We make screwdriving equipment for electronics and sell it through automation dealers. They ask for a ready-built cell in which a small six-axis robot drives micro screws into opened phones. It must work at every attitude that a phone may have on a customer's line, so that a dealer can prove the process before the customer buys. An operator loads phones and screws by hand. Screw torque must be checked on the cell itself.

The cell bolts to a flat steel bed, which we tap M10 to suit. Robot and screwdriving controllers stand apart and are supplied. The robot controller's cables end in a 37-pin M40 motor plug and an M12 data plug. Air is 6 bar. Use is indoors, in shifts.

| Need | Target or limit |
|---|---|
| Volume | 300 cells a year |
| Phones | 5 per load, 124 × 58.6 × 8 mm, in 45° steps from face up to face down |
| Screws | M1.4 × 3, head 2 mm, PH000; up to 0.1 N m; at least 25 per load |
| Robot payload | 3 kg, tool included |
| Reach, base axis to wrist centre | 540 mm |
| Joint speeds, base to flange | 530, 529, 538, 600, 600, 800 °/s |
| Repeat position at the screw | ±0.1 mm |
| Tool flange | ISO 9409-1-31.5-4-M5 |
| Power failure | robot holds its pose with full payload |
| Robot protection | IP40 |
| Fixed parts on the bed, without cables | 1,000 × 1,000 mm |
| Mass without controllers | 65 kg |
| Works cost without controllers | €14,000 |

---

**Five phones, five attitudes**

The fixture comes first, because it decides where the arm must go. Five separate stands, each 220 mm long to hold a phone and its clamps, would take 1,100 mm in a row. The bed allows 1,000. I stack them instead: five aluminium facets, 220 × 90 × 20 mm, are mitred and welded into a half octagon 531 mm high. The phones sit on the inside, from face up at the foot to face down at the top. Driving thrust along the top screw springs the frame by roughly πFR³/2EI = 0.11 mm (17 N, R 256 mm, I 60,000 mm⁴). That is along the screw, where the tool has float to spare. The frame also leans sideways, by up to 2FR³/EI = 0.14 mm. It is still upright when the screw meets its hole, and leans once the bit presses. So the point must be taught midway between the two, which puts the screw up to 0.14/2 = 0.07 mm off either way, against ±0.1; the arm's own error comes on top, and so does the phone's play in its nest. The repeat position must still be tested with the thrust on.

The fixture stands on a table of stock 40 mm aluminium profile, 355 mm high. The profile needs only saw cuts and a few holes, which suits 300 a year. The arm stands behind the table on its own steel plate, its base axis 196 mm from the table's edge.

Screws come from a milled acetal tray with thirty holes. A vibrating feeder with a blow hose would serve longer runs, but 25 screws don't need one, and I expect six reducers and six servomotors to take most of the €14,000.

**Six axes and their motors**

Reach is 20 mm from base axis to shoulder, 260 to the elbow, then a forearm of 260 set off by 20: 20 + 260 + √(260² + 20²) = 541 mm.

I use strain wave reducers. A planetary gearbox with 3 arcmin of play would let the wrist move 0.47 mm at full reach, against a band of ±0.1. The ratio follows from speed: at 100 to 1, the base motor's 4,500 rpm gives only 270 °/s, at 50 to 1 it gives 540.

The obvious place for the shoulder motor is on its axis. Behind the 50 mm reducer, a 110 mm motor and its plugs would end 196 mm from the arm's middle plane, 199 from the base axis, and strike the table's edge as the column turns. I lay the motor across the column and drive the reducer by a belt, 18 to 26 teeth. The cheek covers then end 103.5 mm out. The elbow motor lies across the upper arm in the same way, and the fifth axis has its motor across the forearm. The fourth axis has a belt too, because its middle must stay open for leads. The sixth motor drives its reducer directly.

For the loads I put the 3 kg payload 60 mm ahead of the flange, with the arm stretched level.

- Base: gravity asks nothing. The frameless 400 W motor gives 1.4 × 50 × 0.7 = 49 N m, and the reducer limits this to 39 rated; peak is 98.
- Shoulder: 3 × 9.81 × 0.655 = 19 N m, and the links add an estimated 32. The motor gives 1.27 × 72.2 × 0.7 = 64 up to 3,000 rpm. The peak of 127 N m pulls 175 N in a belt that bears 270.
- Elbow: about 20 N m, against 0.64 × 72.2 × 0.7 = 32. Peak is 73.
- Fourth and fifth: 3 × 9.81 × 0.135 = 4.0 N m each, against 5.4 rated and 18 peak.
- Sixth: the screw's thrust passes through its axis, so this drive, also 5.4 N m, mostly accelerates the tool.

The three wrist axes each have an 80 W servomotor of one size. Each reducer's own crossed rollers carry its link. On the shoulder, elbow and fifth axis a ball bearing on a hollow steel trunnion supports the other side. Screw friction carries the torque between link and reducer. The tightest case is the shoulder, which grips with 182 N m against 127.

**Links and leads**

The eight structural housings are sand cast in A356 and milled at seats, rims, threads and faces that sweep past each other. At 300 a year a die-casting tool for each would not pay, and sand cores give the hollow shapes that hold motors and leads. Iron would weigh about 2.7 times as much and break the mass limit. The column's left cheek is a separate casting, so that the upper arm's 102 mm barrel can slide onto its reducer before the 104 mm gap is closed.

Side covers are moulded ABS. Flat parts such as motor plates and the connector plate are laser-cut steel. Shafts and trunnions are turned.

Leads outside the joints would snag on the fixture, so the motor leads run inside. That is why the base drive is hollow: the leads and four air lines fill 35 % of a 26 mm sleeve through it. They cross to the left cheek, then pass through the shoulder and elbow trunnions as far as each is needed. Four leads continue through a 12 mm sleeve on the fourth axis and fill 45 % of it. A slack coil there takes up ±175°. The tool's cable and hoses stay outside as one tied bundle, since they belong to the screwdriving controller. When the arm turns away for loading, the bundle as drawn is pulled almost straight: 1.26 m of its 1.28. It must be laid with more slack, and how it then hangs is to be tested.

**Driving a 1.4 mm screw**

The spindle hangs on an air slide with 20 mm of stroke. At 6 bar its 10 mm piston, less the 5 mm rod, pulls down with 35 N, too much for a PH000 bit, so the slide only brings the tool down. The bit floats 4 mm on its own spring, which feeds the screw with 10 to 14 N.

A sprung sleeve, bored 2.05 mm, surrounds the bit. Vacuum draws the screw up into it, and the sleeve gives way on the phone as the screw goes home. Bit and sleeve together push about 17 N at 161 mm from the fifth axis, or 2.7 N m. Driving upward, the weight of a tool of about 2 kg can add another 2.7. That makes 5.4 N m, the whole rating, and the wrist's own weight comes on top. It lasts only the 0.6 s of a drive and stays far below the peak, but the mean over a whole cycle must still be worked out against the rating.

The gear motor gives 0.1 N m. Torque is read from its current and compared on a test screw in a torque checker on the table.

**Building and servicing it**

The base drive is built on the bench and lowered into the base with the column. Then follow shoulder reducer, motor and belt, upper arm, left cheek, elbow, forearm and wrist. Each link gets its clocking dowel beforehand, so the force that presses it in passes through no reducer. Leads are drawn in with their plugs on, and the small sockets are keyed by size. Motor plates have slots for belt tension, reached under the side covers; the fourth axis has a 42 mm window for its belt. The arm is then bolted to its plate, and table, fixture and tool follow.

Nothing yet keeps the operator who loads phones clear of the moving arm. Safety laser scanners must stop it before anyone comes within reach; their distance has to be worked out from its stopping time, and their number and places from what table, fixture and arm hide from them.

**Check against the brief**

- Volume: not shown. The castings and laser-cut parts are chosen for 300 a year, but the hours to machine and build a cell have to be worked out.
- Phones: five nests in 45° steps, met. Clearance of tool and hoses at each nest is to be tested.
- Screws: 30 places and 0.1 N m at the motor's rating, met. Driven torque is to be tested.
- Torque check on the cell: open. The checker is on the table, but the arm has yet to be taught a point there.
- Shift work: not shown. The life of reducers, belts and twisting leads must be worked out from the cycle.
- Loading by hand: missed, until scanners keep the operator clear of the moving arm.
- Payload: met on rated torque at every axis while it is only carried, with the load's centre up to 60 mm ahead of the flange.
- Reach: met, 541 mm.
- Joint speeds: met by motor speed and ratio, at 540, 540, 540, 700, 840 and 840 °/s. Acceleration under load is to be tested.
- Repeat position: missed as drawn. A phone can lie 0.15 mm off either way between its clamps, so each nest needs a spring that pushes it to one side; then it is to be tested. At the top phone the fixture leans up to 0.14 mm sideways under thrust; with the point taught midway, up to 0.07 of that counts, and the arm's own error comes on top.
- Flange: met, four M5 on a 31.5 mm circle and a 40 mm pilot.
- Power failure: met. The shoulder brake holds 1.6 × 72.2 = 116 N m against about 51, the elbow's 58 against 20, and those of the wrist 16 or more against about 4. The brakes of axes two to five hold through belts, so a broken belt lets that joint drop, perhaps onto a hand. So each cycle ends with the arm a quarter turn away from the table, its covers 196 - 106 = 90 mm clear of the edge, and phones and screws are loaded only then; its base axis has no belt.
- IP40: to be tested. The seams between the links are drawn 1 mm wide, the size of the test wire, and must first be made narrower.
- Bed: met, 804 × 808 mm with brackets, service post and motor plug, but still without the scanners.
- Mass: met, 55.5 kg, of which the arm is 26.5. That leaves 9.5 for the scanners.
- Cost: not costed; it must be added up from suppliers' prices and the hours to machine and build a cell. Sand castings, stock profile, laser-cut plates, one size of wrist motor and the tray serve it. Reducers built to order and the scanners work against it.

Weak spots remain. Only the base stop is meant to take a hit at full speed, an estimated 98 J from the stretched arm plus the rotor's spin, still to be tested. The stops of axes two to five take a stall or a slow hit; after a fast crash the arm must be inspected and the stop renewed. The sixth axis has no stop, so only the controller keeps it from winding up the tool's hoses; its ±350° limit must be proven there. The phone nests have no key against a phone put in the wrong way round, so a key or a sensor must be added.

The model that follows still has no scanners. We won't release the cell to you until they are in place.

design.py (build123d, millimetres) builds the pieces and their assembly, and ends with product, the parts list, where each made piece names the folder of its shop programs. Its other words: bodies: what moves as one, the first standing still; joins: how the copies of a body hold; joints: a tree, each at 0 in the pose drawn; stops: copies that meet at the end of a range; couples: gears, screws, belts and cables; springs: their two ends; cables: drawn only; order: each copy with the way it comes from, and how far; show: about six seconds of the product at work; stands: false if it is held, hung or bolted down; mounted: what a wall, door or bench holds; hosted: borne by the machine named in part_of; part_of: the larger machine; yearly: how many are made in a year; spec: the ratings, loads, sizes and flows of such a product; drives: what moves each axis; tools: tool points with their payload. Part 1 of 6:

FILE: design.py
import functools
import math
from bisect import bisect
from collections import namedtuple
from itertools import accumulate

from build123d import *


# A machined hole. kind: drill, countersink, tap, tap through, ream, sink (flat floor) or seat (bored to H7, with a lead-in).
# It opens toward `up` at the level `top`; `at` are the places across that axis: (y, z), (x, z) or (x, y).
Cut = namedtuple("Cut", "kind d up top depth at", defaults=([(0, 0)],))
# A strain wave unit; its lengths run from the output face toward the input. out_screws and pin_at are places on that face; cup is the gear's diameter, spigot the one that centres the link.
Gear = namedtuple("Gear", "flange pcd screws m body seat thick length out out_screws out_m pin_at pin bore hub cup spigot", defaults=(0,))
# A servomotor; its lengths run from the mounting face.
Motor = namedtuple("Motor", "flats corners stator brake resolver resolver_d pilot pcd m shaft reach")
Belt = namedtuple("Belt", "pitch width tooth back root")
# A stop pin: its diameter and length, its place in the link that holds it, how far it stands out, and the width of its way.
Stop = namedtuple("Stop", "pin radius bearing proud width")
# The arc in a link's face in which its neighbour's stop pin runs.
Groove = namedtuple("Groove", "up face radius start end width depth")
# A cover's crown: four facets that fall at one slope from a ridge, which runs between two (x, z).
Roof = namedtuple("Roof", "start end slope")
ORIGIN = [(0, 0)]
PITCH = {1.4: 0.3, 2: 0.4, 2.5: 0.45, 3: 0.5, 4: 0.7, 5: 0.8, 6: 1, 8: 1.25, 10: 1.5, 12: 1, 18: 1, 40: 1.5}  # fine from M12 on
LEAD_IN, COUNTERSINK = 0.5, 1.15  # the countersink takes ISO 10642 M2
GATE, GATE_RELIEF = (3, 1.5), (12, 0.7, 0.8)  # a cover's gate: width, and lap under the rim; the relief in its seat: diameter, margin and depth
PIN_PLAY, PIN_TRAVEL, PIN_SPARE = 0.02, 0.5, 0.5  # a dowel in its slot: across, each way along, and under its tip
RAW = 8  # a casting's body is drawn this far past its machined faces


def polar(radius, angle, centre=(0, 0)):
    return (centre[0] + radius * math.cos(math.radians(angle)), centre[1] + radius * math.sin(math.radians(angle)))


def bolt_circle(pcd, count, centre=(0, 0), start=0):
    return [polar(pcd / 2, start + 360 * k / count, centre) for k in range(count)]


def corners(u, v, centre=(0, 0)):
    return [(centre[0] + a * u, centre[1] + b * v) for a, b in ((-1, -1), (1, -1), (1, 1), (-1, 1))]


def swung(points, angle, centre):
    """The (x, z) of points on a plate that faces +y."""
    return [polar(math.hypot(*p), angle - math.degrees(math.atan2(p[1], p[0])), centre) for p in points]


def mirrored(points):
    return [(u, -v) for u, v in points]


def rounded(u0, u1, v0, v1, r):
    """The corner circles of a rounded rectangle."""
    return [(u0 + r, v0 + r, r), (u1 - r, v0 + r, r), (u1 - r, v1 - r, r), (u0 + r, v1 - r, r)]


def pin_slot(d, at, centre=(0, 0)):
    """The end circles of a dowel's slot. It points at the pilot or the other dowel, so it clocks the piece and leaves the distance of the two free"""
    bearing = math.degrees(math.atan2(at[1] - centre[1], at[0] - centre[0]))
    return [(*polar(side * PIN_TRAVEL, bearing, at), (d + PIN_PLAY) / 2) for side in (-1, 1)]


def pin_holes(gear, face, depth):
    """In a link's output face: the hole of its dowel and, across the axis, a tooling hole. The two locate the link while its seats are bored"""
    return Cut("ream", gear.pin[0] + TIGHT, "+Y", face, depth, [(side * u, side * v) for u, v in gear.pin_at for side in (1, -1)])


def gate_relief(up, seat, gate, rebate=0):
    """Sunk in a cover's seat, so that the gate's vestige doesn't bear. It opens to the outside or, in a rebate, to the inside"""
    (x, z), (d, margin, depth), side = gate, GATE_RELIEF, 1 if up[0] == "+" else -1
    return Cut("sink", d, up, side * (seat + rebate), rebate + depth, [(x - margin + d / 2 if rebate else x + GATE[1] + margin - d / 2, z)])


def stop_arc(stop, up, face, span, overrun=0):
    """The groove for a pin over its axis's range. With an overrun, its round ends begin so many degrees past the pin, and hold buffers."""
    spare = overrun and overrun + math.degrees(math.asin(stop.pin[0] / 2 / stop.radius))
    return Groove(up, face, stop.radius, span[0] + stop.bearing - spare, span[1] + stop.bearing + spare, stop.width, stop.proud - 0.5)


# ---------------------------------------------------------------- axes
SHOULDER = (20, 345)  # A2, forward of A1 and above the foot
ELBOW = (260, 0)  # A3 in the upper arm
ROLL = (0, 20)  # A4 in the elbow housing, (y, z)
FOREARM_LENGTH = 260
FLANGE_REACH = 75
POSE = (-18, -94, 123, 0, -29, 0)
RANGES = ((-170, 170), (-170, 50), (-110, 155), (-175, 175), (-120, 120), (-350, 350))
SPEEDS = (530, 529, 538, 600, 600, 800)
# A1 to A3 are mastered at these angles, and A5 at its zero, by a gauge pin through both links; A4 against its stop pin, A6 by two notches.
MASTERING, GAUGE_PIN = (25, -90, 60), 4
ROBOT_AT = (-42, 356)
ANCHOR_DEPTH = 13.5  # of the anchor screws in the steel bed of the stand

# ---------------------------------------------------------------- drives
# The A1 reducer is a stock hollow unit, size 25.
UNIT_OD = 115  # flange diameter
UNIT_FT = 9  # flange thickness
UNIT_PCD = 102  # flange bolt circle
UNIT_N = 12  # flange screws
UNIT_HOLE = 4.5  # flange screw holes
UNIT_BODY = 90  # body diameter below and above the flange, h7 below
UNIT_DEPTH = 27.5  # body below the seat
UNIT_OUTZ = 21  # output face above the seat
UNIT_L = 55.5  # length of the hollow shaft, which is the length over all
UNIT_BORE = 29  # free bore for cables
UNIT_SHAFT = 35  # shaft diameter at the output
UNIT_OUTD = 76  # output face diameter
UNIT_OPCD = 57  # output bolt circle
UNIT_ON = 12  # output threads
UNIT_OM = 4  # output thread
UNIT_IND = 42  # input end diameter, h7
UNIT_IPCD = 35.5  # input bolt circle
UNIT_IM = 3  # input threads, six, for a pulley or rotor
# It is ordered with a longer output pilot and a radial dowel slot; so is GEAR_4, a hollow unit 14, which also gets four threads in its cover.
# The other units are built to order round gears of size 25, 20 and 17, and so are the housed motors, the A1 brake and resolver and the pulleys
RATIO, EFFICIENCY = 50, 0.7
# A pilot centres each link on its output, and one dowel, pressed into the link, clocks it in a slot. The screws (12.9; 3, 5 and 8 kN on M3, M4 and M5; friction 0.15)
# grip with 256, 182, 114, 61, 38 and 42 N m on A1 to A6: 1.4 times the peak torque or more, before the dowel bears.
GEAR_1 = Gear(UNIT_OD, UNIT_PCD, UNIT_N, 4, UNIT_BODY, UNIT_OUTZ - UNIT_FT, UNIT_FT, UNIT_DEPTH + UNIT_OUTZ, UNIT_OUTD,
              bolt_circle(UNIT_OPCD, UNIT_ON), UNIT_OM, [polar(UNIT_OPCD / 2, 15)], (4, 12), UNIT_BORE, UNIT_IND, 63.5)
GEAR_2 = Gear(96, 87, 12, 4, 78, 16, 8, 50, 62, bolt_circle(38, 8, start=22.5), 5, [(26, 0)], (6, 16), 0, 16, 63.5, 24)
GEAR_3 = Gear(84, 75, 8, 4, 66, 24, 7, 40, 52, bolt_circle(38, 8, start=22.5), 4, [(20, 0)], (5, 16), 0, 16, 50.8, 24)
GEAR_4 = Gear(74, 64, 8, 3, 54, 12, 7, 45, 45, bolt_circle(34, 8, start=22.5), 3, [(17, 0)], (3, 10), 14, 27, 35.6)
GEAR_5 = Gear(63, 56, 8, 3, 48, 12, 5, 20, 40, bolt_circle(28, 6, start=30), 3, [(14, 0)], (3, 10), 0, 10, 43.2, 16)
GEAR_6 = GEAR_5._replace(out_screws=[polar(15.5, gap + side) for gap in (0, 90, 180) for side in (-20, 20)], pin_at=[(15.5, 0)], hub=12, spigot=0)  # between the tool's threads
OUTPUT_PROUD, PILOT_DEPTH, SPIGOT_LENGTH, INPUT_END = 3, 2, 4, 6
SHAFT_RELIEF = (9, 1.5)  # in the A6 output, round the tip of the motor's shaft
MOTOR_400 = Motor(60, 70, 62, 30, 18, 42, 40, 52, 4, 10, 34)
MOTOR_200 = MOTOR_400._replace(stator=42)
MOTOR_80 = Motor(40, 48, 46, 20, 14, 36, 22, 32, 3, 6, 18)
# Width and thickness of the crimp plugs. None enters another's socket, and the first two pass the roll sleeve beside the leads that lie in it.
POWER_PLUG, RESOLVER_PLUG, BRAKE_PLUG, LEAD_PLUG_LENGTH = (8.4, 6), (9, 4), (7, 7), 12
SHROUD = (1, 3.5, 0.5)  # a socket's wall, height and floor
TWIN_PLUGS_AT, TWIN_LEVEL, TWIN_TOP, TWIN_BACK = [(-6, 0), (6, 0)], 8.5, 4, 10  # power and resolver side by side, so far from the foot and the top of their angled sockets
OUTLET, FLYING_PITCH = (-17, -8, 4.5, 4.2), 4  # the cord grip of the A6 motor's flying leads: from and to along the wrist, half width, height
PLUG_APART, PLUG_LENGTH = 8, 8  # the large motors' plugs stand on their tails
SHAFT_FLAT = 0.5
# At peak torque the A2 belt pulls 175 N of the 270 N that its teeth bear at 3000 rpm, and 120 of 200 N at top speed; the A5 belt 43 of 53 N.
AT5, T2_5 = Belt(5, 16, 1.2, 1.4, 3.5), Belt(2.5, 10, 0.7, 0.6, 1.3)
AT5_TEETH, AT5_DRIVEN_TEETH, T2_5_TEETH, HOLLOW_TEETH = 18, 26, 30, 36
AT5_SCREWS, T2_5_SCREWS, PULLEY_FLANGE = (4, 6, 4), (3, 5, 3.2), 1  # thread, length and level of a pulley's two set screws
BELT_2, BELT_3, BELT_4, BELT_5 = (110, 74), (135, -11), (31.2, 90), (87.5, 0)  # centre distance; bearing from motor to axis
MOTOR_2_AT = polar(-BELT_2[0], BELT_2[1], SHOULDER)
MOTOR_3_AT = polar(-BELT_3[0], BELT_3[1], ELBOW)
MOTOR_4_AT = polar(-BELT_4[0], BELT_4[1], ROLL)
MOTOR_5_AT = polar(-BELT_5[0], BELT_5[1])
OUTPUT_1, OUTPUT_2, OUTPUT_3, OUTPUT_4, OUTPUT_5, OUTPUT_6 = 171, 28, 38, 125, 29, 66  # each output face, along its axis
DRIVE_SEAT, CAST_FLOOR, PULLEY_LEVEL = 62, 60, 78.5  # A2 and A3, from the arm's middle plane
LARGE_PLATE_T, LARGE_PLATE_SLOTS, TENSION_EYE = 4.76, [(28, -32), (55, -13), (58, 7), (41, 10)], (46, 0)
LARGE_PLATE = [(0, 0, 33), *[(*p, 6.5) for p in LARGE_PLATE_SLOTS[:3]]]
SMALL_PLATE_T, EAR_PITCH, EAR_SIDE = 3.04, 10.5, 20.5
SMALL_PLATE_SLOTS = [(BELT_4[0] + k * EAR_PITCH, side * EAR_SIDE) for k in (-1, 0, 1) for side in (-1, 1)]
A4_SLOTS, A5_SLOTS, A4_STANDOFFS = corners(EAR_PITCH, EAR_SIDE, (BELT_4[0], 0)), SMALL_PLATE_SLOTS[2:], corners(EAR_SIDE, EAR_PITCH)
SMALL_PLATE = [(0, 0, 20.5), *[(*p, 5.5) for p in A4_SLOTS[:2]], (BELT_4[0], 0, -15), *[(*p, 5.5) for p in A4_SLOTS[2:]]]
SLOT_TRAVEL = 2
STANDOFF_LONG, STANDOFF_A4, STANDOFF_SHORT = 35, 25, 10
BEARING_6810, BEARING_6808, BEARING_6806, BEARING_688 = (50, 65, 7), (40, 52, 7), (30, 42, 7), (8, 16, 5)
N7, TIGHT, BOND, RIBBED = -0.02, -0.02, 0.03, 0.08  # on the diameter: a bearing's seat, a pin's hole, a bonded seat, a plug's ribs
FLOAT = 0.3  # a trunnion's play in its seat: its bearing centres it on the reducer's axis before the screws are tightened
HOLDER, ELBOW_HOLDER = (20, 22, 22), (8, 14.5, 9.5)  # a harness holder: height of its middle, and its window
# The controller brakes each axis ahead of its range's end. A1 alone could run on and wind up the harness, so its stop takes a hit at full speed.
# The others are for a stall at peak torque and a hit at jogging speed; some 3 degrees behind those of A2 and A3 the links themselves meet.
# A stall puts 3.0 and 1.8 kN on the A2 and A3 pins, 24 MPa or less on their buffers, and 0.4 and 0.7 kN on the A4 and A5 pins; no pin's seat sees over 70 MPa.
STOP_1, STOP_2, STOP_3 = Stop((8, 20), 65, 180, 4.5, 8.2), Stop((10, 40), 42.5, 90, 14, 12), Stop((8, 35), 39.5, -22.5, 10.5, 9)
STOP_4, STOP_5 = Stop((3, 16), 45, -90, 4, 4), Stop((5, 16), 26, 135, 4, 5.6)
OVERRUN = 0.3  # degrees from a range's end to its buffer

# A1 drive, from the reducer's seat, z up
A1_SEAT = OUTPUT_1 - GEAR_1.seat - GEAR_1.thick
A1_INPUT = GEAR_1.seat + GEAR_1.thick - GEAR_1.length - INPUT_END
A1_STACK, A1_WINDING, A1_FLOOR, A1_BEARING, A1_END, A1_BRAKE, A1_RESOLVER = (-50, -37), (-57, -32), -73, -82.5, -83, -103, -115
A1_COLLAR = A1_BEARING + BEARING_6810[2]
A1_FLANGE_T, A1_TUBE, A1_STATOR, A1_ROTOR = 6, 94, (85, 63), (61.8, 51)
A1_GUARD = (58, 60 - BOND, A1_COLLAR + 0.5, A1_STACK[0] - 2)  # bore, outside, from and to: it walls the terminal room, under the winding, off the shaft
A1_RINGS, A1_SPIGOT = 88, (70, 1.5)  # the housing centres the brake by its outside, and the brake the resolver by its spigot
A1_TAIL, A1_TAIL_FLAT, A1_TAIL_LEVELS = 48, 23, (A1_RESOLVER - 5, A1_BEARING)  # the shaft's end; its flat keys the brake's hub and clocks the bonded resolver rotor
CIRCLIP, CIRCLIP_LEVEL = (45.5, 1.75, 1.85), A1_RESOLVER + 0.5  # DIN 471 48: groove, thickness, width of the groove
A1_TURN = 15  # leaves the rear free of screws, for the sockets
A1_SCREWS = bolt_circle(GEAR_1.pcd, GEAR_1.screws, start=A1_TURN)
A1_BENCH_SCREWS = A1_SCREWS[2::6]  # hold nut ring, reducer and housing together; their tips then clock the drive in the deck
A1_DECK_SCREWS = [p for p in A1_SCREWS if p not in A1_BENCH_SCREWS]
NUT_RING_T = 6.35
NUT_RING_CUTS = [Cut("tap through", GEAR_1.m, "+Z", NUT_RING_T, NUT_RING_T, A1_DECK_SCREWS), Cut("drill", 4.2, "+Z", NUT_RING_T, NUT_RING_T, A1_BENCH_SCREWS)]
A1_INPUT_SCREWS = bolt_circle(UNIT_IPCD, 6)
A1_BRAKE_SCREWS = bolt_circle(78, 4, start=45)
A1_SOCKET_FACE, A1_SOCKETS = -46, [(0, A1_FLOOR + 6.5), (0, A1_END - 13), (0, A1_BRAKE - 6)]  # motor (3.5 clear of the winding), brake, resolver
# The reducer's bearings locate the rotor shaft: the ball bearing is k5 on it, and floats in an H7 seat, with 0.5 to spare at each end.
MOTOR_HOUSING = ([(A1_TUBE - 0.04, A1_END - PILOT_DEPTH), (A1_TUBE - 0.04, -A1_FLANGE_T), (GEAR_1.flange, -A1_FLANGE_T), (GEAR_1.flange, 0)],
                 [(A1_RINGS + 0.02, A1_END - PILOT_DEPTH), (A1_RINGS + 0.02, A1_END), (65.02, A1_END), (65.02, A1_COLLAR + 0.5), (60, A1_COLLAR + 0.5), (60, A1_FLOOR), (83, A1_FLOOR), (83, A1_STACK[0]),
                  (85.05, A1_STACK[0]), (85.05, -29), (90.03, -29), (90.03, -1.9), (92.4, -1.9), (92.4, 0)])
MOTOR_HOUSING_CUTS = [Cut("drill", 4.5, "+Z", 0, A1_FLANGE_T, A1_DECK_SCREWS), Cut("tap through", GEAR_1.m, "+Z", 0, A1_FLANGE_T, A1_BENCH_SCREWS), Cut("tap through", 3, "-Z", A1_END, 10, A1_BRAKE_SCREWS),
                      Cut("sink", 18, "-X", -A1_TUBE / 2, A1_TUBE / 2 + A1_SOCKET_FACE, A1_SOCKETS[:1]), Cut("tap", 12, "-X", A1_SOCKET_FACE, 7.5, A1_SOCKETS[:1])]
ROTOR_SHAFT = ([(A1_TAIL - 0.03, A1_TAIL_LEVELS[0]), (A1_TAIL - 0.03, A1_TAIL_LEVELS[1]), (50.01, A1_TAIL_LEVELS[1]), (50.01, A1_COLLAR), (54, A1_COLLAR), (54, A1_STACK[0]), (51 - BOND, A1_STACK[0]), (51 - BOND, A1_INPUT + 3)],
               [(42, A1_TAIL_LEVELS[0]), (42, A1_INPUT - 4), (GEAR_1.bore, A1_INPUT - 4), (GEAR_1.bore, A1_INPUT), (GEAR_1.hub + 0.02, A1_INPUT), (GEAR_1.hub + 0.02, A1_INPUT + 3)])
ROTOR_SHAFT_CUTS = [Cut("drill", 3.4, "+Z", A1_INPUT, 4, A1_INPUT_SCREWS)]

# ---------------------------------------------------------------- base and connector box
FOOT, FOOT_T, FOOT_SEAT, BASE_HEIGHT = 179, 17, 15, 178
BASE_RADII = (86, 82)  # at the foot and at the top
PAD_FACE, PAD_HALF = -86, 56
DECK = (A1_SEAT - A1_FLANGE_T - 10, A1_SEAT - A1_FLANGE_T)
BASE_WINDOW = rounded(-40, 40, 38, 130, 10)
FOOT_SCREWS, FOOT_DOWELS = corners(75, 75), [(80, 54), (-54, -80)]  # dowels
FOOT_SLOT, FOOT_DOWEL_DEPTH = pin_slot(6, *FOOT_DOWELS), 9  # the first dowel stands in a slot, the second in a hole
BOX_BACK, BOX_LEVELS = -155, (30, 176)
BOX_SCREWS = corners(PAD_HALF - 7, (BOX_LEVELS[1] - BOX_LEVELS[0]) / 2 - 7, (0, sum(BOX_LEVELS) / 2))
BOX_OUTLINE = rounded(-PAD_HALF, PAD_HALF, *BOX_LEVELS, 7)
DECK_NOTCH = rounded(-64, -36, -9, 9, 5)  # lets the A1 drive's sockets pass
# A pin under the waist flange meets a slider, which lies in a channel of the deck between two long buffers; the nut ring roofs them
# The stretched arm's 98 J shorten a buffer by 30 %, or 42 degrees, with 4 kN; the rotor's spin makes that 36 %, 50 degrees and 4.8 kN.
STOP_1_AT = polar(STOP_1.radius, STOP_1.bearing)
BUFFER_CHANNEL, WAIST_BUFFER = Groove("+Z", DECK[1] + 12, 66, -152, 152, 18, 12), (14, 12)
ABUTMENT = ((61.5, 80), (DECK[1], BUFFER_CHANNEL.face), 150, 210)  # radii, levels and bearings
SLIDER_FOOT = ((58, 74.5), (DECK[1], A1_SEAT + GEAR_1.thick - 0.5), -20, 20)
SLIDER_NOSE = ((61, 73.5), (SLIDER_FOOT[1][1], OUTPUT_1 - 0.5), -7.5, 7.5)
SLIDER_CUTS = [Cut("sink", STOP_1.width, "+Z", SLIDER_NOSE[1][1], STOP_1.proud + 0.5, [polar(STOP_1.radius, side * (180 - RANGES[0][1] - OVERRUN)) for side in (1, -1)])]
WAIST_D, SLIDER_WAY = 146, ((SLIDER_NOSE[0][0] - 0.5, 75), (0, NUT_RING_T), -60, 60)
GAUGE_1 = 89  # radius of the A1 gauge holes
HARNESS_TURN = 16  # from the box to the A1 axis, so that the harness passes beside the A1 plugs
BOX_HOLDER_AT, BOX_HOLDER_SEAT = polar(-96, HARNESS_TURN), 42
BASE_FACES = ((PAD_FACE, -100, 0), (100, 100, BASE_HEIGHT))
# The seat of the A1 drive
BASE_CUTS = [Cut("sink", 120, "+Z", DECK[1] + 2, 2), Cut("seat", A1_TUBE, "+Z", DECK[1], 10), Cut("drill", 4.5, "+Z", DECK[1], 10, A1_SCREWS),
             Cut("sink", 19, "+Z", FOOT_T, FOOT_T - FOOT_SEAT, FOOT_SCREWS), Cut("drill", 9, "-Z", 0, FOOT_T, FOOT_SCREWS), Cut("ream", 6, "-Z", 0, FOOT_DOWEL_DEPTH, FOOT_DOWELS[1:]),
             Cut("tap", 4, "-X", PAD_FACE, 13, BOX_SCREWS), Cut("ream", GAUGE_PIN, "+Z", BASE_HEIGHT, 6, [polar(GAUGE_1, 180 - MASTERING[0])])]
BOX_FACES = ((BOX_BACK, -100, 0), (PAD_FACE, 100, 200))
BOX_CUTS = [Cut("drill", 6, "+X", PAD_FACE, PAD_FACE - BOX_BACK, BOX_SCREWS), Cut("tap through", 3, "-Z", BOX_HOLDER_SEAT - 14, 14, [BOX_HOLDER_AT])]
PANEL_T = 1.9
MOTOR_SOCKET, DATA_SOCKET, SIGNAL_SOCKET, AIR_SOCKET, EARTH_STUD = (2, 58), (37, 72), (36, 51), (-36, 58), (-38, 78)
SOCKET_M40, SOCKET_M12, SOCKET_AIR = (40, 50, 24), (12, 16, 12), (16, 21, 14)  # hole, collar, reach
BOARD, BOARD_LEVEL = (84, 70, 1.6), 124
BOARD_SCREWS = corners(37, 30)
BOARD_PLUGS = [(-22, -27), (0, -27), (22, -27), (-22, -17), (0, -17), (22, -17)]
BOARD_DATA_PLUG, BOARD_PLUG_HEIGHT = (36, 0), 6

# ---------------------------------------------------------------- rotating column
COLUMN_FOOT, COLUMN_TOP, CHEEK_FACE = 179, 282, 52
# Rows: along the body, from and to across it, half width, fullness.
COLUMN_ROWS = [(COLUMN_FOOT - RAW, -82, 82, 82, 2), (194, -82, 82, 82, 2), (214, -77, 72, 81, 2.1), (240, -67, 52, 77, 2.5), (262, -58, 35, 70, 3), (277, -47, 24, 60, 3.5), (COLUMN_TOP, -33, 11, 34, 3)]
CHEEK_OUTLINE = [(*MOTOR_2_AT, 52), (96, 266, -55), (*SHOULDER, 53), (58, 270, 122)]  # circles that the outline wraps; negative is hollow
CHEEK_LEVELS = [(CHEEK_FACE, 0), (79, 0.9), (85, 2), (90, 4.5), (99, 11)]  # level, inset
CHEEK_OPENING, CHEEK_REBATE, CHEEK_COVER_SEAT = 16, 13, 97
CHEEK_COVER_LEVELS = [(CHEEK_COVER_SEAT, 13.5), (100, 13.7), (102, 17), (103.5, 27)]
CHEEK_COVER_SCREW = [(-16, 307)]
CHEEK_COVER_GATE, REBATE_DEPTH = polar(CHEEK_OUTLINE[-1][2] - CHEEK_COVER_LEVELS[0][1], 180, CHEEK_OUTLINE[-1]), CHEEK_LEVELS[-1][0] - CHEEK_COVER_SEAT  # at the rear of the rim
CHEEK_SCREWS = [polar(30, a, MOTOR_2_AT) for a in (-2, 60, 135, 200)]
CHEEK_DOWELS = [polar(30, a, MOTOR_2_AT) for a in (29, 168)]
CHEEK_SLOT, CHEEK_SLOT_DEPTH = pin_slot(5, *CHEEK_DOWELS), 8.5  # in the left cheek, for the first of them
CHEEK_WAY = [(0, 202, 17), (*MOTOR_2_AT, 23)]  # for the harness and the motor's tail
COLUMN_PLUG_AT, COLUMN_PLUG = (-11, 0), (32, 37)
CHEEK_PLUG_AT, CHEEK_PLUG_SEAT = polar(44.5, -35, MOTOR_2_AT), 88  # a screw low on the right cheek
GAUGE_2_ON_ARM, GAUGE_3_ON_ELBOW = (58, 31), (53, 132)  # radius and bearing of the gauge holes; a screw caps each boss
GAUGE_2, GAUGE_2_FACE = polar(GAUGE_2_ON_ARM[0], GAUGE_2_ON_ARM[1] - MASTERING[1], SHOULDER), 76
GAUGE_3, GAUGE_3_FACE, GAUGE_D = polar(*GAUGE_3_ON_ELBOW), 47.5, 10
LUG = (96, 6, 191)  # reach, half width and top of the A1 gauge lug
WAIST_RADIUS, WAIST_BEARINGS, WAIST_SINK = 65, [-40 + 52 * k for k in range(6)], 5  # the heads lie sunk in the waist flange
WAIST_SCREWS = [polar(WAIST_RADIUS, a) for a in WAIST_BEARINGS]
PLATE_2_SCREWS = swung(LARGE_PLATE_SLOTS, BELT_2[1], MOTOR_2_AT)
COLUMN_FACES = ((-120, -CHEEK_FACE, COLUMN_FOOT), (120, 120, 420))
COLUMN_CUTS = [Cut("seat", 74, "-Z", COLUMN_FOOT, 7), Cut("tap", 5, "-Z", COLUMN_FOOT, 14, WAIST_SCREWS),
               Cut("ream", STOP_1.pin[0], "-Z", COLUMN_FOOT, 8, [STOP_1_AT]), Cut("ream", GAUGE_PIN, "-Z", COLUMN_FOOT, LUG[2] - COLUMN_FOOT, [(-GAUGE_1, 0)]),
               Cut("seat", GEAR_2.body, "-Y", CHEEK_FACE, 9, [SHOULDER]), Cut("tap through", 4, "-Y", CHEEK_FACE, 8, bolt_circle(GEAR_2.pcd, GEAR_2.screws, SHOULDER)),
               Cut("tap through", 5, "-Y", -CHEEK_FACE, 10, CHEEK_SCREWS), Cut("ream", 5 + TIGHT, "-Y", -CHEEK_FACE, 10, CHEEK_DOWELS),
               Cut("sink", 14, "+Y", DRIVE_SEAT + 2, 2, PLATE_2_SCREWS + CHEEK_COVER_SCREW), Cut("tap through", 4, "+Y", DRIVE_SEAT, 10, PLATE_2_SCREWS[1:3]), Cut("tap", 4, "+Y", DRIVE_SEAT, 8.5, PLATE_2_SCREWS[::3]),
               Cut("tap through", 3, "+Y", DRIVE_SEAT, 10, CHEEK_COVER_SCREW), Cut("tap", 5, "+Y", GAUGE_2_FACE, 8, [GAUGE_2]), Cut("ream", GAUGE_PIN, "-Y", CHEEK_FACE, GAUGE_2_FACE - CHEEK_FACE, [GAUGE_2]),
               Cut("sink", 10, "+Y", CHEEK_LEVELS[-1][0], CHEEK_LEVELS[-1][0] - CHEEK_PLUG_SEAT, [CHEEK_PLUG_AT]), Cut("tap", 5, "+Y", CHEEK_PLUG_SEAT, 7.5, [CHEEK_PLUG_AT]),
               Cut("sink", COLUMN_PLUG[1] + 1, "+Z", COLUMN_TOP, 1.5, [COLUMN_PLUG_AT]), Cut("seat", COLUMN_PLUG[0], "+Z", COLUMN_TOP - 1.5, 5, [COLUMN_PLUG_AT]),
               gate_relief("+Y", CHEEK_COVER_SEAT, CHEEK_COVER_GATE, REBATE_DEPTH)]
TRUNNION_PILOT, TRUNNION_FLANGE, TRUNNION_SINK, TRUNNION_PCD, TRUNNION_T = 54, 68, 68.6, 62, 4
STOP_2_AT, STOP_3_AT = polar(STOP_2.radius, STOP_2.bearing, SHOULDER), polar(STOP_3.radius, STOP_3.bearing, ELBOW)
LEFT_CHEEK_FACES = ((-120, -120, COLUMN_FOOT + 0.5), (120, -CHEEK_FACE, 420))
LEFT_CHEEK_SEAT = DRIVE_SEAT - 1
STOP_2_BOSS = CHEEK_FACE + STOP_2.pin[1] - STOP_2.proud
CHEEK_HOLDER_AT, ARM_HOLDER_AT = (11.5, 283), (195, 9)
LEFT_CHEEK_CUTS = [Cut("seat", TRUNNION_PILOT, "+Y", -CHEEK_FACE, 11.5, [SHOULDER]), Cut("tap through", 3, "+Y", -CHEEK_FACE, 11.5, bolt_circle(TRUNNION_PCD, 6, SHOULDER)),
                   Cut("drill", 5.5, "+Y", -CHEEK_FACE, 11.5, CHEEK_SCREWS), Cut("ream", 5, "+Y", -CHEEK_FACE, 11.5, CHEEK_DOWELS[1:]), Cut("ream", STOP_2.pin[0] + TIGHT, "+Y", -CHEEK_FACE, STOP_2_BOSS - CHEEK_FACE, [STOP_2_AT]),
                   Cut("sink", TRUNNION_SINK, "-Y", -STOP_2_BOSS, STOP_2_BOSS - LEFT_CHEEK_SEAT, [SHOULDER]), Cut("sink", 10, "-Y", -63.5, 63.5 - DRIVE_SEAT, [*CHEEK_SCREWS, *CHEEK_COVER_SCREW, CHEEK_HOLDER_AT]),
                   Cut("tap through", 3, "+Y", -CHEEK_FACE, 11.5, [*CHEEK_COVER_SCREW, CHEEK_HOLDER_AT]), gate_relief("-Y", CHEEK_COVER_SEAT, CHEEK_COVER_GATE, REBATE_DEPTH)]
WAIST_FLANGE = ([(86, OUTPUT_1 - PILOT_DEPTH), (86, OUTPUT_1), (WAIST_D, OUTPUT_1), (WAIST_D, COLUMN_FOOT), (73.97, COLUMN_FOOT), (73.97, COLUMN_FOOT + 4)],
                [(GEAR_1.out + 0.02, OUTPUT_1 - PILOT_DEPTH), (GEAR_1.out + 0.02, OUTPUT_1), (41, OUTPUT_1), (41, OUTPUT_1 + 2), (GEAR_1.bore, OUTPUT_1 + 2), (GEAR_1.bore, COLUMN_FOOT), (66, COLUMN_FOOT), (66, COLUMN_FOOT + 4)])
WAIST_SLEEVE_SCREWS, COLLAR_T, A1_OUTPUT_GRIP = bolt_circle(36, 2), 2, 7
WAIST_FLANGE_CUTS = [Cut("sink", 8, "+Z", COLUMN_FOOT, COLUMN_FOOT - OUTPUT_1 - A1_OUTPUT_GRIP, GEAR_1.out_screws), Cut("drill", 4.5, "+Z", OUTPUT_1 + A1_OUTPUT_GRIP, A1_OUTPUT_GRIP, GEAR_1.out_screws),
                     Cut("drill", 5.5, "+Z", COLUMN_FOOT, 8, WAIST_SCREWS), Cut("tap through", 3, "+Z", COLUMN_FOOT, 6, WAIST_SLEEVE_SCREWS),
                     Cut("ream", GEAR_1.pin[0] + TIGHT, "+Z", COLUMN_FOOT, 8, GEAR_1.pin_at), Cut("ream", STOP_1.pin[0] + TIGHT, "+Z", COLUMN_FOOT, 8, [STOP_1_AT]), Cut("sink", 9.5, "-Z", OUTPUT_1, WAIST_SINK, WAIST_SCREWS)]
# The sleeve lines the spinning bores of reducer and rotor shaft from end to end
WAIST_SLEEVE_END = A1_SEAT + A1_TAIL_LEVELS[0] - 2 - COLUMN_FOOT
WAIST_SLEEVE = ([(28, WAIST_SLEEVE_END), (28, -7), (28.94, -5), (28.94, 0), (43, 0), (43, COLLAR_T)], [(26, WAIST_SLEEVE_END), (26, COLLAR_T)])
WAIST_SLEEVE_CUTS = [Cut("drill", 3.4, "+Z", COLLAR_T, COLLAR_T, WAIST_SLEEVE_SCREWS)]
# The reducer's crossed rollers locate the link; the ball bearing slides on its trunnion, 0.5 short of the shoulder.
TRUNNION = ([(39.97, -17), (39.97, -9.5), (44, -9.5), (44, -8), (TRUNNION_PILOT - FLOAT, -8), (TRUNNION_PILOT - FLOAT, 0), (TRUNNION_FLANGE, 0), (TRUNNION_FLANGE, TRUNNION_T)], [(33, -17), (33, TRUNNION_T)])
TRUNNION_CUTS = [Cut("drill", 3.4, "+Z", TRUNNION_T, TRUNNION_T, bolt_circle(TRUNNION_PCD, 6))]

# ---------------------------------------------------------------- upper arm: x from A2 to A3, z toward its back
ARM_OUTLINE = [(0, 0, 53), (110, -211, -180), (172, -211, -180), (*ELBOW, 47), (125, -312, 380)]
BARREL_HALF, PRONG_INNER, PRONG_OUTER = 51, 53, 82
ARM_WALL = 5
BARREL_WALL = 17  # on the left, round the stop groove
WAIST_END, PRONG_START = 77, 88
FORK_STOCK = 2.5  # cast onto the inner faces of both forks, and milled off
PRONG_GAP = rounded(180, 345, -PRONG_INNER, PRONG_INNER, 36)
GAUGE_3_EAR = polar(GAUGE_3_ON_ELBOW[0], GAUGE_3_ON_ELBOW[1] - MASTERING[2], ELBOW)
CROTCH = [(-60, 60), (-30, 112), (-19, 132), (-12, 150), (-6, 162), (0, 170), (40, 168), (75, 155)]  # z, and x at the bottom of the fork
# The front is scooped round A4 as it lies with the elbow fully folded
SCOOP_RADIUS, SCOOP_LEVELS, SCOOP_TAPER, SCOOP_BLEND = 74, (110, 148), 30, 30
ARM_COVER_OUTLINE = [(PRONG_START + 8, -23, 8), *ARM_OUTLINE[2:], (PRONG_START + 8, 59, 8)]
ARM_COVER_LEVELS, ARM_COVER_ROOF = [(PRONG_OUTER, 0), (88, 0.4), (92, 2), (106, 16)], Roof((138, 23), (255, 0), 0.18)
ARM_COVER_SCREWS = [(96, -23), (222, -31), (222, 49), (96, 59)]
ARM_COVER_WEBS, ARM_COVER_GATE = (225, 255, 80, 135), (PRONG_START, 18)  # the bearing in which each boss runs into the wall; the gate's place on the rim
PLATE_3_SCREWS = swung(LARGE_PLATE_SLOTS, BELT_3[1], MOTOR_3_AT)
ARM_FACES = ((-80, -PRONG_OUTER, -80), (330, PRONG_OUTER, 90))
ARM_CUTS = [Cut("sink", GEAR_2.flange + 2, "+Y", BARREL_HALF, 12), Cut("sink", GEAR_2.body + 2, "+Y", 39, 9), Cut("sink", GEAR_2.out + 1, "+Y", OUTPUT_2 + PILOT_DEPTH, PILOT_DEPTH),
            Cut("drill", 5.5, "+Y", OUTPUT_2, 10, GEAR_2.out_screws), pin_holes(GEAR_2, OUTPUT_2, 10),
            Cut("ream", GAUGE_PIN, "+Y", BARREL_HALF, 4, [polar(*GAUGE_2_ON_ARM)]), Cut("ream", GAUGE_PIN, "+Y", DRIVE_SEAT, DRIVE_SEAT - PRONG_INNER, [GAUGE_3_EAR]),
            Cut("sink", GEAR_3.flange + 1, "+Y", DRIVE_SEAT + 2, 2, [ELBOW]), Cut("seat", GEAR_3.body, "+Y", DRIVE_SEAT, 9, [ELBOW]),
            Cut("sink", 16, "+Y", DRIVE_SEAT + 2, 2, PLATE_3_SCREWS), Cut("tap through", 4, "+Y", DRIVE_SEAT, 9, bolt_circle(GEAR_3.pcd, GEAR_3.screws, ELBOW)),
            Cut("tap", 4, "+Y", DRIVE_SEAT, 9, PLATE_3_SCREWS), Cut("tap", 3, "+Y", PRONG_OUTER, 8, ARM_COVER_SCREWS),
            Cut("sink", 48, "-Y", -BARREL_HALF, BARREL_WALL + 2), Cut("sink", 47.5, "-Y", OUTPUT_2 - 10, 2),
            Cut("sink", TRUNNION_SINK, "-Y", -PRONG_OUTER, PRONG_OUTER - DRIVE_SEAT, [ELBOW]), Cut("seat", TRUNNION_PILOT, "-Y", -DRIVE_SEAT, 9, [ELBOW]),
            Cut("tap through", 3, "-Y", -DRIVE_SEAT, 9, bolt_circle(TRUNNION_PCD, 6, ELBOW)), Cut("ream", STOP_3.pin[0] + TIGHT, "-Y", -PRONG_OUTER, PRONG_OUTER - PRONG_INNER, [STOP_3_AT]),
            Cut("tap", 3, "-Y", -PRONG_OUTER, 8, ARM_COVER_SCREWS), Cut("sink", 16, "-Y", -DRIVE_SEAT - 2, 2, [ARM_HOLDER_AT]), Cut("tap", 3, "-Y", -DRIVE_SEAT, 5, [ARM_HOLDER_AT]),
            *(gate_relief(up, PRONG_OUTER, ARM_COVER_GATE) for up in ("+Y", "-Y"))]
# A link's seats for its ball bearing and for the reducer's spigot are bored in one set-up, square to the output face
ARM_AXIS_CUTS = [Cut("seat", BEARING_6808[1] + N7, "-Y", -BARREL_HALF, BEARING_6808[2]), Cut("ream", GEAR_2.spigot, "-Y", OUTPUT_2 - 8, 8)]
ARM_GROOVE = stop_arc(STOP_2, "-Y", -BARREL_HALF, RANGES[1], OVERRUN)

# ---------------------------------------------------------------- elbow housing: origin on A3, x along A4
ELBOW_TAIL, ELBOW_NOSE, ELBOW_HALF = -42, 122, 52
ELBOW_WALL = 13.5  # on the left, round the stop groove
ELBOW_ROWS = [(ELBOW_TAIL - RAW, -36, 42, 32, 2.5), (ELBOW_TAIL, -39, 49, 38, 2.5), (-22, -44, 61, 45, 2.3), (0, -45, 67, 48, 2.2), (40, -43, 69, 49, 2.2), (80, -34, 69, 49, 2.1), (112, -29, 69, 49, 2), (ELBOW_NOSE + RAW, -29, 69, 49, 2)]
ELBOW_BARREL = (48, 46)  # radius in the middle and at the ends
CAP_ROWS = [(-62, -20, 26, 17, 2.4), (-58, -28, 34, 24, 2.4), (-51, -34, 42, 32, 2.5), ELBOW_ROWS[1]]
CAP_SCREWS = [(-31, -6), (31, -6), (0, 42)]
CAP_AIR, CAP_SIGNAL = (0, 12), (0, -8)
ELBOW_PLUG_AT, ELBOW_PLUG_SEAT, ELBOW_PLUG_SINK = (86, 26), 46, 12
ELBOW_HOLES, CROWN_HOLES, CROWN_LEVEL = [(110, -9), (110, 9)], [(-5, -9), (-5, 9)], 64.5  # threads for a user's hose clamps, shut by set screws
ELBOW_HOLDER_SEAT = CROWN_LEVEL - 8.5  # a harness holder hangs in the inner end of the left one on the crown
ELBOW_PAD, ELBOW_PAD_LEVEL, CROWN_PAD = rounded(98, 134, -22, 22, 10), 67, rounded(-14, 0, -18, 18, 5)
ROLL_TICK, TICK_DEPTH = rounded(-5, 5, -1.1, 1.1, 1), 1  # across the A4 seam, in line at that axis's zero
ELBOW_TICK = [(x + ELBOW_NOSE, y, r) for x, y, r in ROLL_TICK]
A4_SEAT = OUTPUT_4 - GEAR_4.seat - GEAR_4.thick
ACCESS_PLUG = (42, 46)  # hole and head
BELT_WINDOW_AT, BELT_WINDOW_FACE = (72, 10), -48  # through it the A4 belt is guided and its tension measured
STOP_4_AT = polar(STOP_4.radius, STOP_4.bearing, ROLL)
ELBOW_FACES = ((ELBOW_TAIL, -ELBOW_HALF, -80), (ELBOW_NOSE, ELBOW_HALF, 90))
ELBOW_CUTS = [Cut("sink", GEAR_3.body + 2, "+Y", ELBOW_HALF, ELBOW_HALF - OUTPUT_3 - PILOT_DEPTH), Cut("sink", GEAR_3.out + 1, "+Y", OUTPUT_3 + PILOT_DEPTH, PILOT_DEPTH),
              Cut("drill", 4.5, "+Y", OUTPUT_3, 8, GEAR_3.out_screws), pin_holes(GEAR_3, OUTPUT_3, 8),
              Cut("sink", 12, "+Y", ELBOW_HALF, ELBOW_HALF - GAUGE_3_FACE, [GAUGE_3]), Cut("tap", 5, "+Y", GAUGE_3_FACE, 7.5, [GAUGE_3]), Cut("ream", GAUGE_PIN, "+Y", GAUGE_3_FACE, 15, [GAUGE_3]),
              Cut("sink", ACCESS_PLUG[1] + 1, "-Y", BELT_WINDOW_FACE - 1.5, 1.5, [BELT_WINDOW_AT]), Cut("sink", ACCESS_PLUG[0], "-Y", BELT_WINDOW_FACE, 4, [BELT_WINDOW_AT]),
              Cut("ream", STOP_4.pin[0] + TIGHT, "+X", ELBOW_NOSE, STOP_4.pin[1] - STOP_4.proud + 1, [STOP_4_AT]),
              Cut("sink", ELBOW_PLUG_SINK, "+Y", 50, 50 - ELBOW_PLUG_SEAT, [ELBOW_PLUG_AT]), Cut("tap through", 5, "+Y", ELBOW_PLUG_SEAT, 8, [ELBOW_PLUG_AT]),
              Cut("sink", 48, "-Y", -ELBOW_HALF, 22), Cut("sink", 47, "-Y", OUTPUT_3 - 16, 10),
              Cut("sink", 84, "+X", ELBOW_NOSE, ELBOW_NOSE - A4_SEAT, [ROLL]), Cut("seat", GEAR_4.body, "+X", A4_SEAT, 10, [ROLL]),
              Cut("tap through", 3, "+X", A4_SEAT, 10, bolt_circle(GEAR_4.pcd, GEAR_4.screws, ROLL)), Cut("tap through", 3, "-X", ELBOW_TAIL, 8, CAP_SCREWS[::2]), Cut("tap", 3, "-X", ELBOW_TAIL, 8, CAP_SCREWS[1:2]),
              Cut("tap through", 3, "+Z", ELBOW_PAD_LEVEL, 7, ELBOW_HOLES), Cut("tap through", 3, "+Z", CROWN_LEVEL, CROWN_LEVEL - ELBOW_HOLDER_SEAT, CROWN_HOLES)]
ELBOW_AXIS_CUTS = [Cut("seat", BEARING_6808[1] + N7, "-Y", -ELBOW_HALF, BEARING_6808[2]), Cut("ream", GEAR_3.spigot, "-Y", OUTPUT_3 - 6, 6)]
ELBOW_GROOVE = stop_arc(STOP_3, "-Y", -ELBOW_HALF, RANGES[2], OVERRUN)

# ---------------------------------------------------------------- forearm and wrist: origin at the wrist centre
FOREARM_TAIL = ELBOW_NOSE + 1 - FOREARM_LENGTH
FORK_INNER, FORK_OUTER, FORK_FLOOR, FORK_ROOT = 35, 52, 42.5, -61.5
FORK_GAP = rounded(FORK_ROOT + 3, 55, -FORK_INNER, FORK_INNER, 13)
STOP_5_AT, GAUGE_5 = bolt_circle(2 * STOP_5.radius, 2, start=STOP_5.bearing)
FOREARM_OUTLINE = [(-99, -16, 24), (-62, 259, 300), (0, 0, 36), (-62, -259, 300), (-99, 16, 24)]
NECK_ROWS = [(FOREARM_TAIL - RAW, -49, 49, 49, 2), (FOREARM_TAIL + 3, -49, 49, 49, 2), (-118, -50, 50, 47, 2.4), (-98, -51, 51, 45, 3.2), (-72, -51, 51, 43, 4.2), (-45, -50, 50, 38, 4.5)]
FOREARM_TICK, NECK_TOP = [(x + FOREARM_TAIL, y, r) for x, y, r in ROLL_TICK], NECK_ROWS[0][3]
NOTCH = (-122, -98, 24, 43, 37)  # from and to along the forearm, from and to across it, floor
FOREARM_COVER_LEVELS, FOREARM_COVER_ROOF = [(FORK_OUTER, 0), (56, 0.3), (58, 1.2), (70, 12)], Roof((-88, 0), (0, 0), 0.27)
COVER_RECESS, COVER_RECESS_FLOOR = rounded(-41, -21, -28, -21, 3.2), 61.5
FOREARM_RIM_SCREWS = [(-62, -34), (-62, 34), (-117.5, 0)]
FOREARM_COVER_SCREWS = [*FOREARM_RIM_SCREWS, (GEAR_5.pcd / 2, 0)]
FOREARM_COVER_WEBS, FOREARM_COVER_GATE = (270, 90, 180, 0), (FOREARM_OUTLINE[0][0] - FOREARM_OUTLINE[0][2], 0)
A5_SEAT, PLATE_5_SEAT, FOREARM_WEB = OUTPUT_5 + GEAR_5.seat, 44, -128
FORK_WALL = A5_SEAT - FORK_INNER + FORK_STOCK  # as cast
WRIST_SEAT = FORK_INNER + STOP_5.pin[1] - STOP_5.proud  # of the trunnion, whose flange shuts the stop pin in
LEFT_FORK_WALL = WRIST_SEAT - FORK_INNER + FORK_STOCK
PLATE_5_SCREWS = swung(A5_SLOTS, BELT_5[1], MOTOR_5_AT)
WRIST_PILOT, WRIST_SCREWS, ROLL_SLEEVE_SCREWS = 43, bolt_circle(GEAR_5.pcd, 4, start=22.5), bolt_circle(20.5, 2, start=90)
LOOP_SCREWS = [(-58, -14), (-45, -14)]  # of the A6 motor's sockets and of the clamp on its flying leads
FOREARM_FACES = ((FOREARM_TAIL, -FORK_OUTER, -60), (60, FORK_OUTER, 60))

# The seats of reducers, trunnion and motor plate, and the access hole
FOREARM_CUTS = [Cut("seat", GEAR_4.out, "-X", FOREARM_TAIL, PILOT_DEPTH), Cut("ream", 14, "-X", FOREARM_TAIL + PILOT_DEPTH, 9),
                Cut("drill", 3.4, "-X", FOREARM_TAIL + PILOT_DEPTH, 9, GEAR_4.out_screws), Cut("tap through", 3, "-X", FOREARM_TAIL + PILOT_DEPTH, 9, ROLL_SLEEVE_SCREWS),
                Cut("ream", GEAR_4.pin[0] + TIGHT, "-X", FOREARM_TAIL + PILOT_DEPTH, 9, GEAR_4.pin_at),
                Cut("sink", ACCESS_PLUG[1] + 1, "+X", FORK_ROOT + 2, 3), Cut("sink", ACCESS_PLUG[0], "+X", FORK_ROOT - 1, 5), Cut("sink", ACCESS_PLUG[0] - 1, "+X", FOREARM_WEB + 2, 2),
                Cut("sink", GEAR_5.flange + 1, "+Y", FORK_FLOOR, FORK_FLOOR - A5_SEAT), Cut("seat", GEAR_5.body, "+Y", A5_SEAT, FORK_WALL),
                Cut("tap through", 3, "+Y", A5_SEAT, FORK_WALL, bolt_circle(GEAR_5.pcd, GEAR_5.screws)), Cut("sink", 11, "+Y", PLATE_5_SEAT + 2, 2, PLATE_5_SCREWS),
                Cut("tap", 3, "+Y", PLATE_5_SEAT, 6, PLATE_5_SCREWS), Cut("tap", 3, "+Y", FORK_OUTER, 7, FOREARM_RIM_SCREWS),
                Cut("sink", GEAR_5.flange + 1, "-Y", -WRIST_SEAT - 2, 2), Cut("seat", WRIST_PILOT, "-Y", -WRIST_SEAT, LEFT_FORK_WALL),
                Cut("ream", STOP_5.pin[0] + TIGHT, "-Y", -WRIST_SEAT, LEFT_FORK_WALL, [STOP_5_AT]), Cut("ream", GAUGE_PIN, "-Y", -WRIST_SEAT, LEFT_FORK_WALL, [GAUGE_5]),
                Cut("sink", 11, "-Y", -WRIST_SEAT - 2, 2, LOOP_SCREWS), Cut("tap", 3, "-Y", -WRIST_SEAT, 8.5, LOOP_SCREWS),
                Cut("tap through", 3, "-Y", -WRIST_SEAT, LEFT_FORK_WALL, WRIST_SCREWS), Cut("tap", 3, "-Y", -FORK_OUTER, 7, FOREARM_RIM_SCREWS),
                *(gate_relief(up, FORK_OUTER, FOREARM_COVER_GATE) for up in ("+Y", "-Y"))]
FOREARM_GROOVE = stop_arc(STOP_4, "-X", FOREARM_TAIL, RANGES[3])
WRIST_GROOVE = stop_arc(STOP_5, "-Y", 1 - FORK_INNER, RANGES[4])
ROLL_BORE, ROLL_LANE, LEAD_GRIP = 12, 2.2, 10  # the four wrist leads lie so far to each side of the A4 axis, and are gripped over that length
ROLL_SLEEVE = ([(13.4, -80), (13.4, -9), (13.93, -7), (13.93, 0), (27, 0), (27, COLLAR_T)], [(ROLL_BORE, -80), (ROLL_BORE, COLLAR_T)])  # through reducer, pulley and motor plate
ROLL_SLEEVE_CUTS = [Cut("drill", 3.4, "+Z", COLLAR_T, COLLAR_T, ROLL_SLEEVE_SCREWS)]
WRIST_TRUNNION = ([(29.97, -20), (29.97, -12.5), (34, -12.5), (34, -11.5), (WRIST_PILOT - FLOAT, -11.5), (WRIST_PILOT - FLOAT, 0), (GEAR_5.flange, 0), (GEAR_5.flange, GEAR_5.thick)], [(24, -20), (24, GEAR_5.thick)])
WRIST_TRUNNION_CUTS = [Cut(kind, d, "+Z", GEAR_5.thick, GEAR_5.thick, at) for kind, d, at in (("drill", 3.4, WRIST_SCREWS), ("drill", GAUGE_PIN + 1, [GAUGE_5]), ("tap through", 3, FOREARM_COVER_SCREWS[-1:]))]
TRUNNION_BUSH = (21, WRIST_TRUNNION[1][0][0], 28, 25)  # bore, outside, collar and length: it keeps the A6 leads off the steel
WRIST_HALF, WRIST_NOSE, ADAPTER_T, WRIST_WEB = 34, OUTPUT_6 - GEAR_6.seat - GEAR_6.thick, 10, 24
WRIST_ROWS = [(-49, -20, 20, 20, 2.6), (-45, -26, 26, 26, 2.8), (-32, -31, 31, 32, 3.2), (0, -32, 32, 34, 3.4), (25, -33, 33, 34, 2.8), (42, -34, 34, 35, 2.1), (WRIST_NOSE + RAW, -34, 34, 35, 2.1)]
GRIP_CHANNEL = rounded(BEARING_6806[2] - WRIST_HALF - 1, -15, -8, 8, 1)  # lets the A6 motor's cord grip pass, and opens the bearing's shoulder with 1 to spare
WRIST_FACES = ((-60, -WRIST_HALF, -50), (WRIST_NOSE, WRIST_HALF, 50))
# The seats of the A5 reducer
WRIST_CUTS = [Cut("seat", GEAR_6.flange, "+X", WRIST_NOSE, ADAPTER_T), Cut("sink", 50, "+X", WRIST_NOSE - ADAPTER_T, 12), Cut("tap", 3, "+X", WRIST_NOSE - ADAPTER_T, 6, bolt_circle(GEAR_6.pcd, GEAR_6.screws)),
              Cut("sink", GEAR_5.body + 2, "+Y", WRIST_HALF, 3), Cut("sink", GEAR_5.out + 1, "+Y", OUTPUT_5 + PILOT_DEPTH, PILOT_DEPTH),
              Cut("drill", 3.4, "+Y", OUTPUT_5, 7, GEAR_5.out_screws), pin_holes(GEAR_5, OUTPUT_5, 7),
              Cut("sink", 38, "-Y", -WRIST_HALF, 11), Cut("sink", 36, "-Y", WRIST_WEB - 3, 3), Cut("ream", GAUGE_PIN, "-Y", -WRIST_HALF, 5, [GAUGE_5])]
WRIST_AXIS_CUTS = [Cut("seat", BEARING_6806[1] + N7, "-Y", -WRIST_HALF, BEARING_6806[2]), Cut("ream", GEAR_5.spigot, "-Y", WRIST_WEB, OUTPUT_5 - WRIST_WEB)]
ADAPTER = ([(GEAR_6.flange - 0.03, 0), (GEAR_6.flange - 0.03, ADAPTER_T)],
           [(MOTOR_80.pilot + 0.02, 0), (MOTOR_80.pilot + 0.02, 6.8), (GEAR_6.body + 0.02, 6.8), (GEAR_6.body + 0.02, 8.7), (49.6, 8.7), (49.6, ADAPTER_T)])
ADAPTER_SCREWS, ADAPTER_WEB = bolt_circle(MOTOR_80.pcd, 4, start=45), 3.4
ADAPTER_CUTS = [Cut("drill", 3.4, "+Z", ADAPTER_T, ADAPTER_T, bolt_circle(GEAR_6.pcd, GEAR_6.screws)), Cut("sink", 6.5, "+Z", 6.8, 6.8 - ADAPTER_WEB, ADAPTER_SCREWS), Cut("drill", 3.4, "+Z", ADAPTER_WEB, ADAPTER_WEB, ADAPTER_SCREWS)]
# The tool flange is ISO 9409-1-31.5-4-M5.
ISO_PCD, ISO_PILOT, ISO_RECESS = 31.5, 40, 20
ISO_SCREWS, ISO_PIN = bolt_circle(ISO_PCD, 4, start=45), [polar(ISO_PCD / 2, 90)]
FLANGE_T = FLANGE_REACH - OUTPUT_6
TOOL_FLANGE = ([(46, -FLANGE_T - PILOT_DEPTH), (46, -6), (ISO_PILOT - 0.02, -6), (ISO_PILOT - 0.02, 0)],
               [(GEAR_6.out + 0.02, -FLANGE_T - PILOT_DEPTH), (GEAR_6.out + 0.02, -FLANGE_T), (7, -FLANGE_T), (7, -6), (ISO_RECESS, -6), (ISO_RECESS, 0)])
FLANGE_SCREWS, FLANGE_SINK = mirrored(GEAR_6.out_screws), 3.5
TOOL_FLANGE_CUTS = [Cut("sink", 6, "+Z", 0, FLANGE_SINK, FLANGE_SCREWS), Cut("drill", 3.4, "+Z", -FLANGE_SINK, FLANGE_T - FLANGE_SINK, FLANGE_SCREWS), Cut("ream", GEAR_6.pin[0] + TIGHT, "+Z", 0, FLANGE_T, GEAR_6.pin_at),
                    Cut("tap through", 5, "+Z", 0, FLANGE_T, ISO_SCREWS), Cut("ream", 5, "+Z", 0, FLANGE_T, ISO_PIN)]
FLANGE_NOTCH, WRIST_NOTCH, NOTCH_DEPTH = rounded(-2, 2, 21.8, 30, 1.8), rounded(-2, 2, 33.8, 42, 1.8), 2  # in line at A6's zero
COVER_WALL, COVER_BOSS, COVER_GRIP = 2.4, 9.6, 4
CREASE_FILLET, BOSS_FILLET, WEB_FLARE = 3, COVER_WALL / 2, 2  # inside the roofed covers
COVER_SLEEVE, CHEEK_COVER_GRIP = (3.2, 4.5), 2.5  # a brass sleeve in each well takes the screw's force

# ---------------------------------------------------------------- screwdriving tool: x out of the flange, z up the spindle
SPACER_T, BACK_FACE, SLIDE_FACE, TABLE_FACE, SPINDLE_BACK = 14, 26, 48, 62, 71
TOOL_SPACER = ([(ISO_RECESS - 0.03, -5), (ISO_RECESS - 0.03, 0), (50, 0), (50, SPACER_T)], [(12, -5), (12, SPACER_T)])
TOOL_SPACER_CUTS = [Cut("drill", 5.5, "+Z", SPACER_T, SPACER_T, ISO_SCREWS), Cut("ream", 5 + TIGHT, "+Z", SPACER_T, SPACER_T, ISO_PIN)]
SLIDE_MID, SLIDE_HALF, SLIDE_LEVELS, STROKE = 9, 17, (-65, 81), 20
SLIDE_SCREWS, TABLE_SCREWS = corners(10, 55, (SLIDE_MID, 0)), corners(10, 20, (SLIDE_MID, -25))
SLIDE_PORTS = [(37, 20), (37, 66)]
BRACKET_FACE, BRACKET_T, BRACKET_SPAN, BRACKET_LEVELS, BRACKET_REACH = 30, 1.9, (-5, 46), (-56, 158), 64
BRACKET_TAB, BRACKET_LIP, BRACKET_BEND, BRACKET_CORNER = 32, 23, 3, 3
BRACKET_SLOTS, BRACKET_SLOT = (42, 55), (21, 5)
EJECTOR_SCREWS, BRACKET_SCREW = [(20, -9), (20, -23)], [(20, 76)]
EJECTOR_FACE = 48
TIE = rounded(-14.2, 0.4, BRACKET_SLOTS[0] + BRACKET_SLOT[1] / 2, BRACKET_SLOTS[1] - BRACKET_SLOT[1] / 2, 1.9)
BACK_PLATE = ((SPACER_T, -25, SLIDE_LEVELS[0]), (BACK_FACE, BRACKET_FACE, SLIDE_LEVELS[1]))
BACK_PLATE_CUTS = [Cut("sink", 10, "+X", BACK_FACE, 8, ISO_SCREWS), Cut("drill", 5.5, "+X", BACK_FACE - 8, 4, ISO_SCREWS), Cut("ream", 5, "+X", BACK_FACE, 12, ISO_PIN),
                   Cut("drill", 4.5, "+X", BACK_FACE, 12, SLIDE_SCREWS), Cut("tap", 3, "+Y", BRACKET_FACE, 8, EJECTOR_SCREWS + BRACKET_SCREW)]
BIT_AXIS, SOCKET_AXIS, MOUTH, BIT_TIP = (86, 0), (84, 20), -126, -122.5
SPINDLE_SIDES, SPINDLE_FRONT, SPINDLE_LEVELS, LID_T = (-14, 30), (96, 101), (-67, 79), 1.52
SPINDLE_SCREWS, SPINDLE_SET_SCREWS = [(14, 14), (14, 38), (14, 62)], [(0, 38), (0, 62)]
SPINDLE_SCREW_SEAT = 95
LID_SCREWS, LAMP_AT = corners(9, 66, (83.5, 4)), (89, 3)
LID_CUTS = [Cut("countersink", 2.2, "-Z", 0, LID_T, LID_SCREWS)]
SPINDLE_POCKET, SPINDLE_POCKET_FLOOR = rounded(75, 93, -54, 64, 5), 17.5
LEAD_LINER = (9, 11, 66.8, 71.8)  # bore, outside, from and to: it lines the hole under the socket
LEAD_SLOT, LEAD_SLOT_DEPTH, MOTOR_LEAD_LEVEL = rounded(81.5, 87.5, 6, 19, 2.5), 23, 58  # the motor's lead goes down this with it
HOLDER_SCREWS = (-33, -72)  # on the motor's flat, and as the bit's key
SPINDLE_MOTOR = (22, 104, 4, 12)  # diameter, length, shaft and its reach
SPINDLE_MOTOR_FACE = SPINDLE_LEVELS[1] - SPINDLE_MOTOR[1]
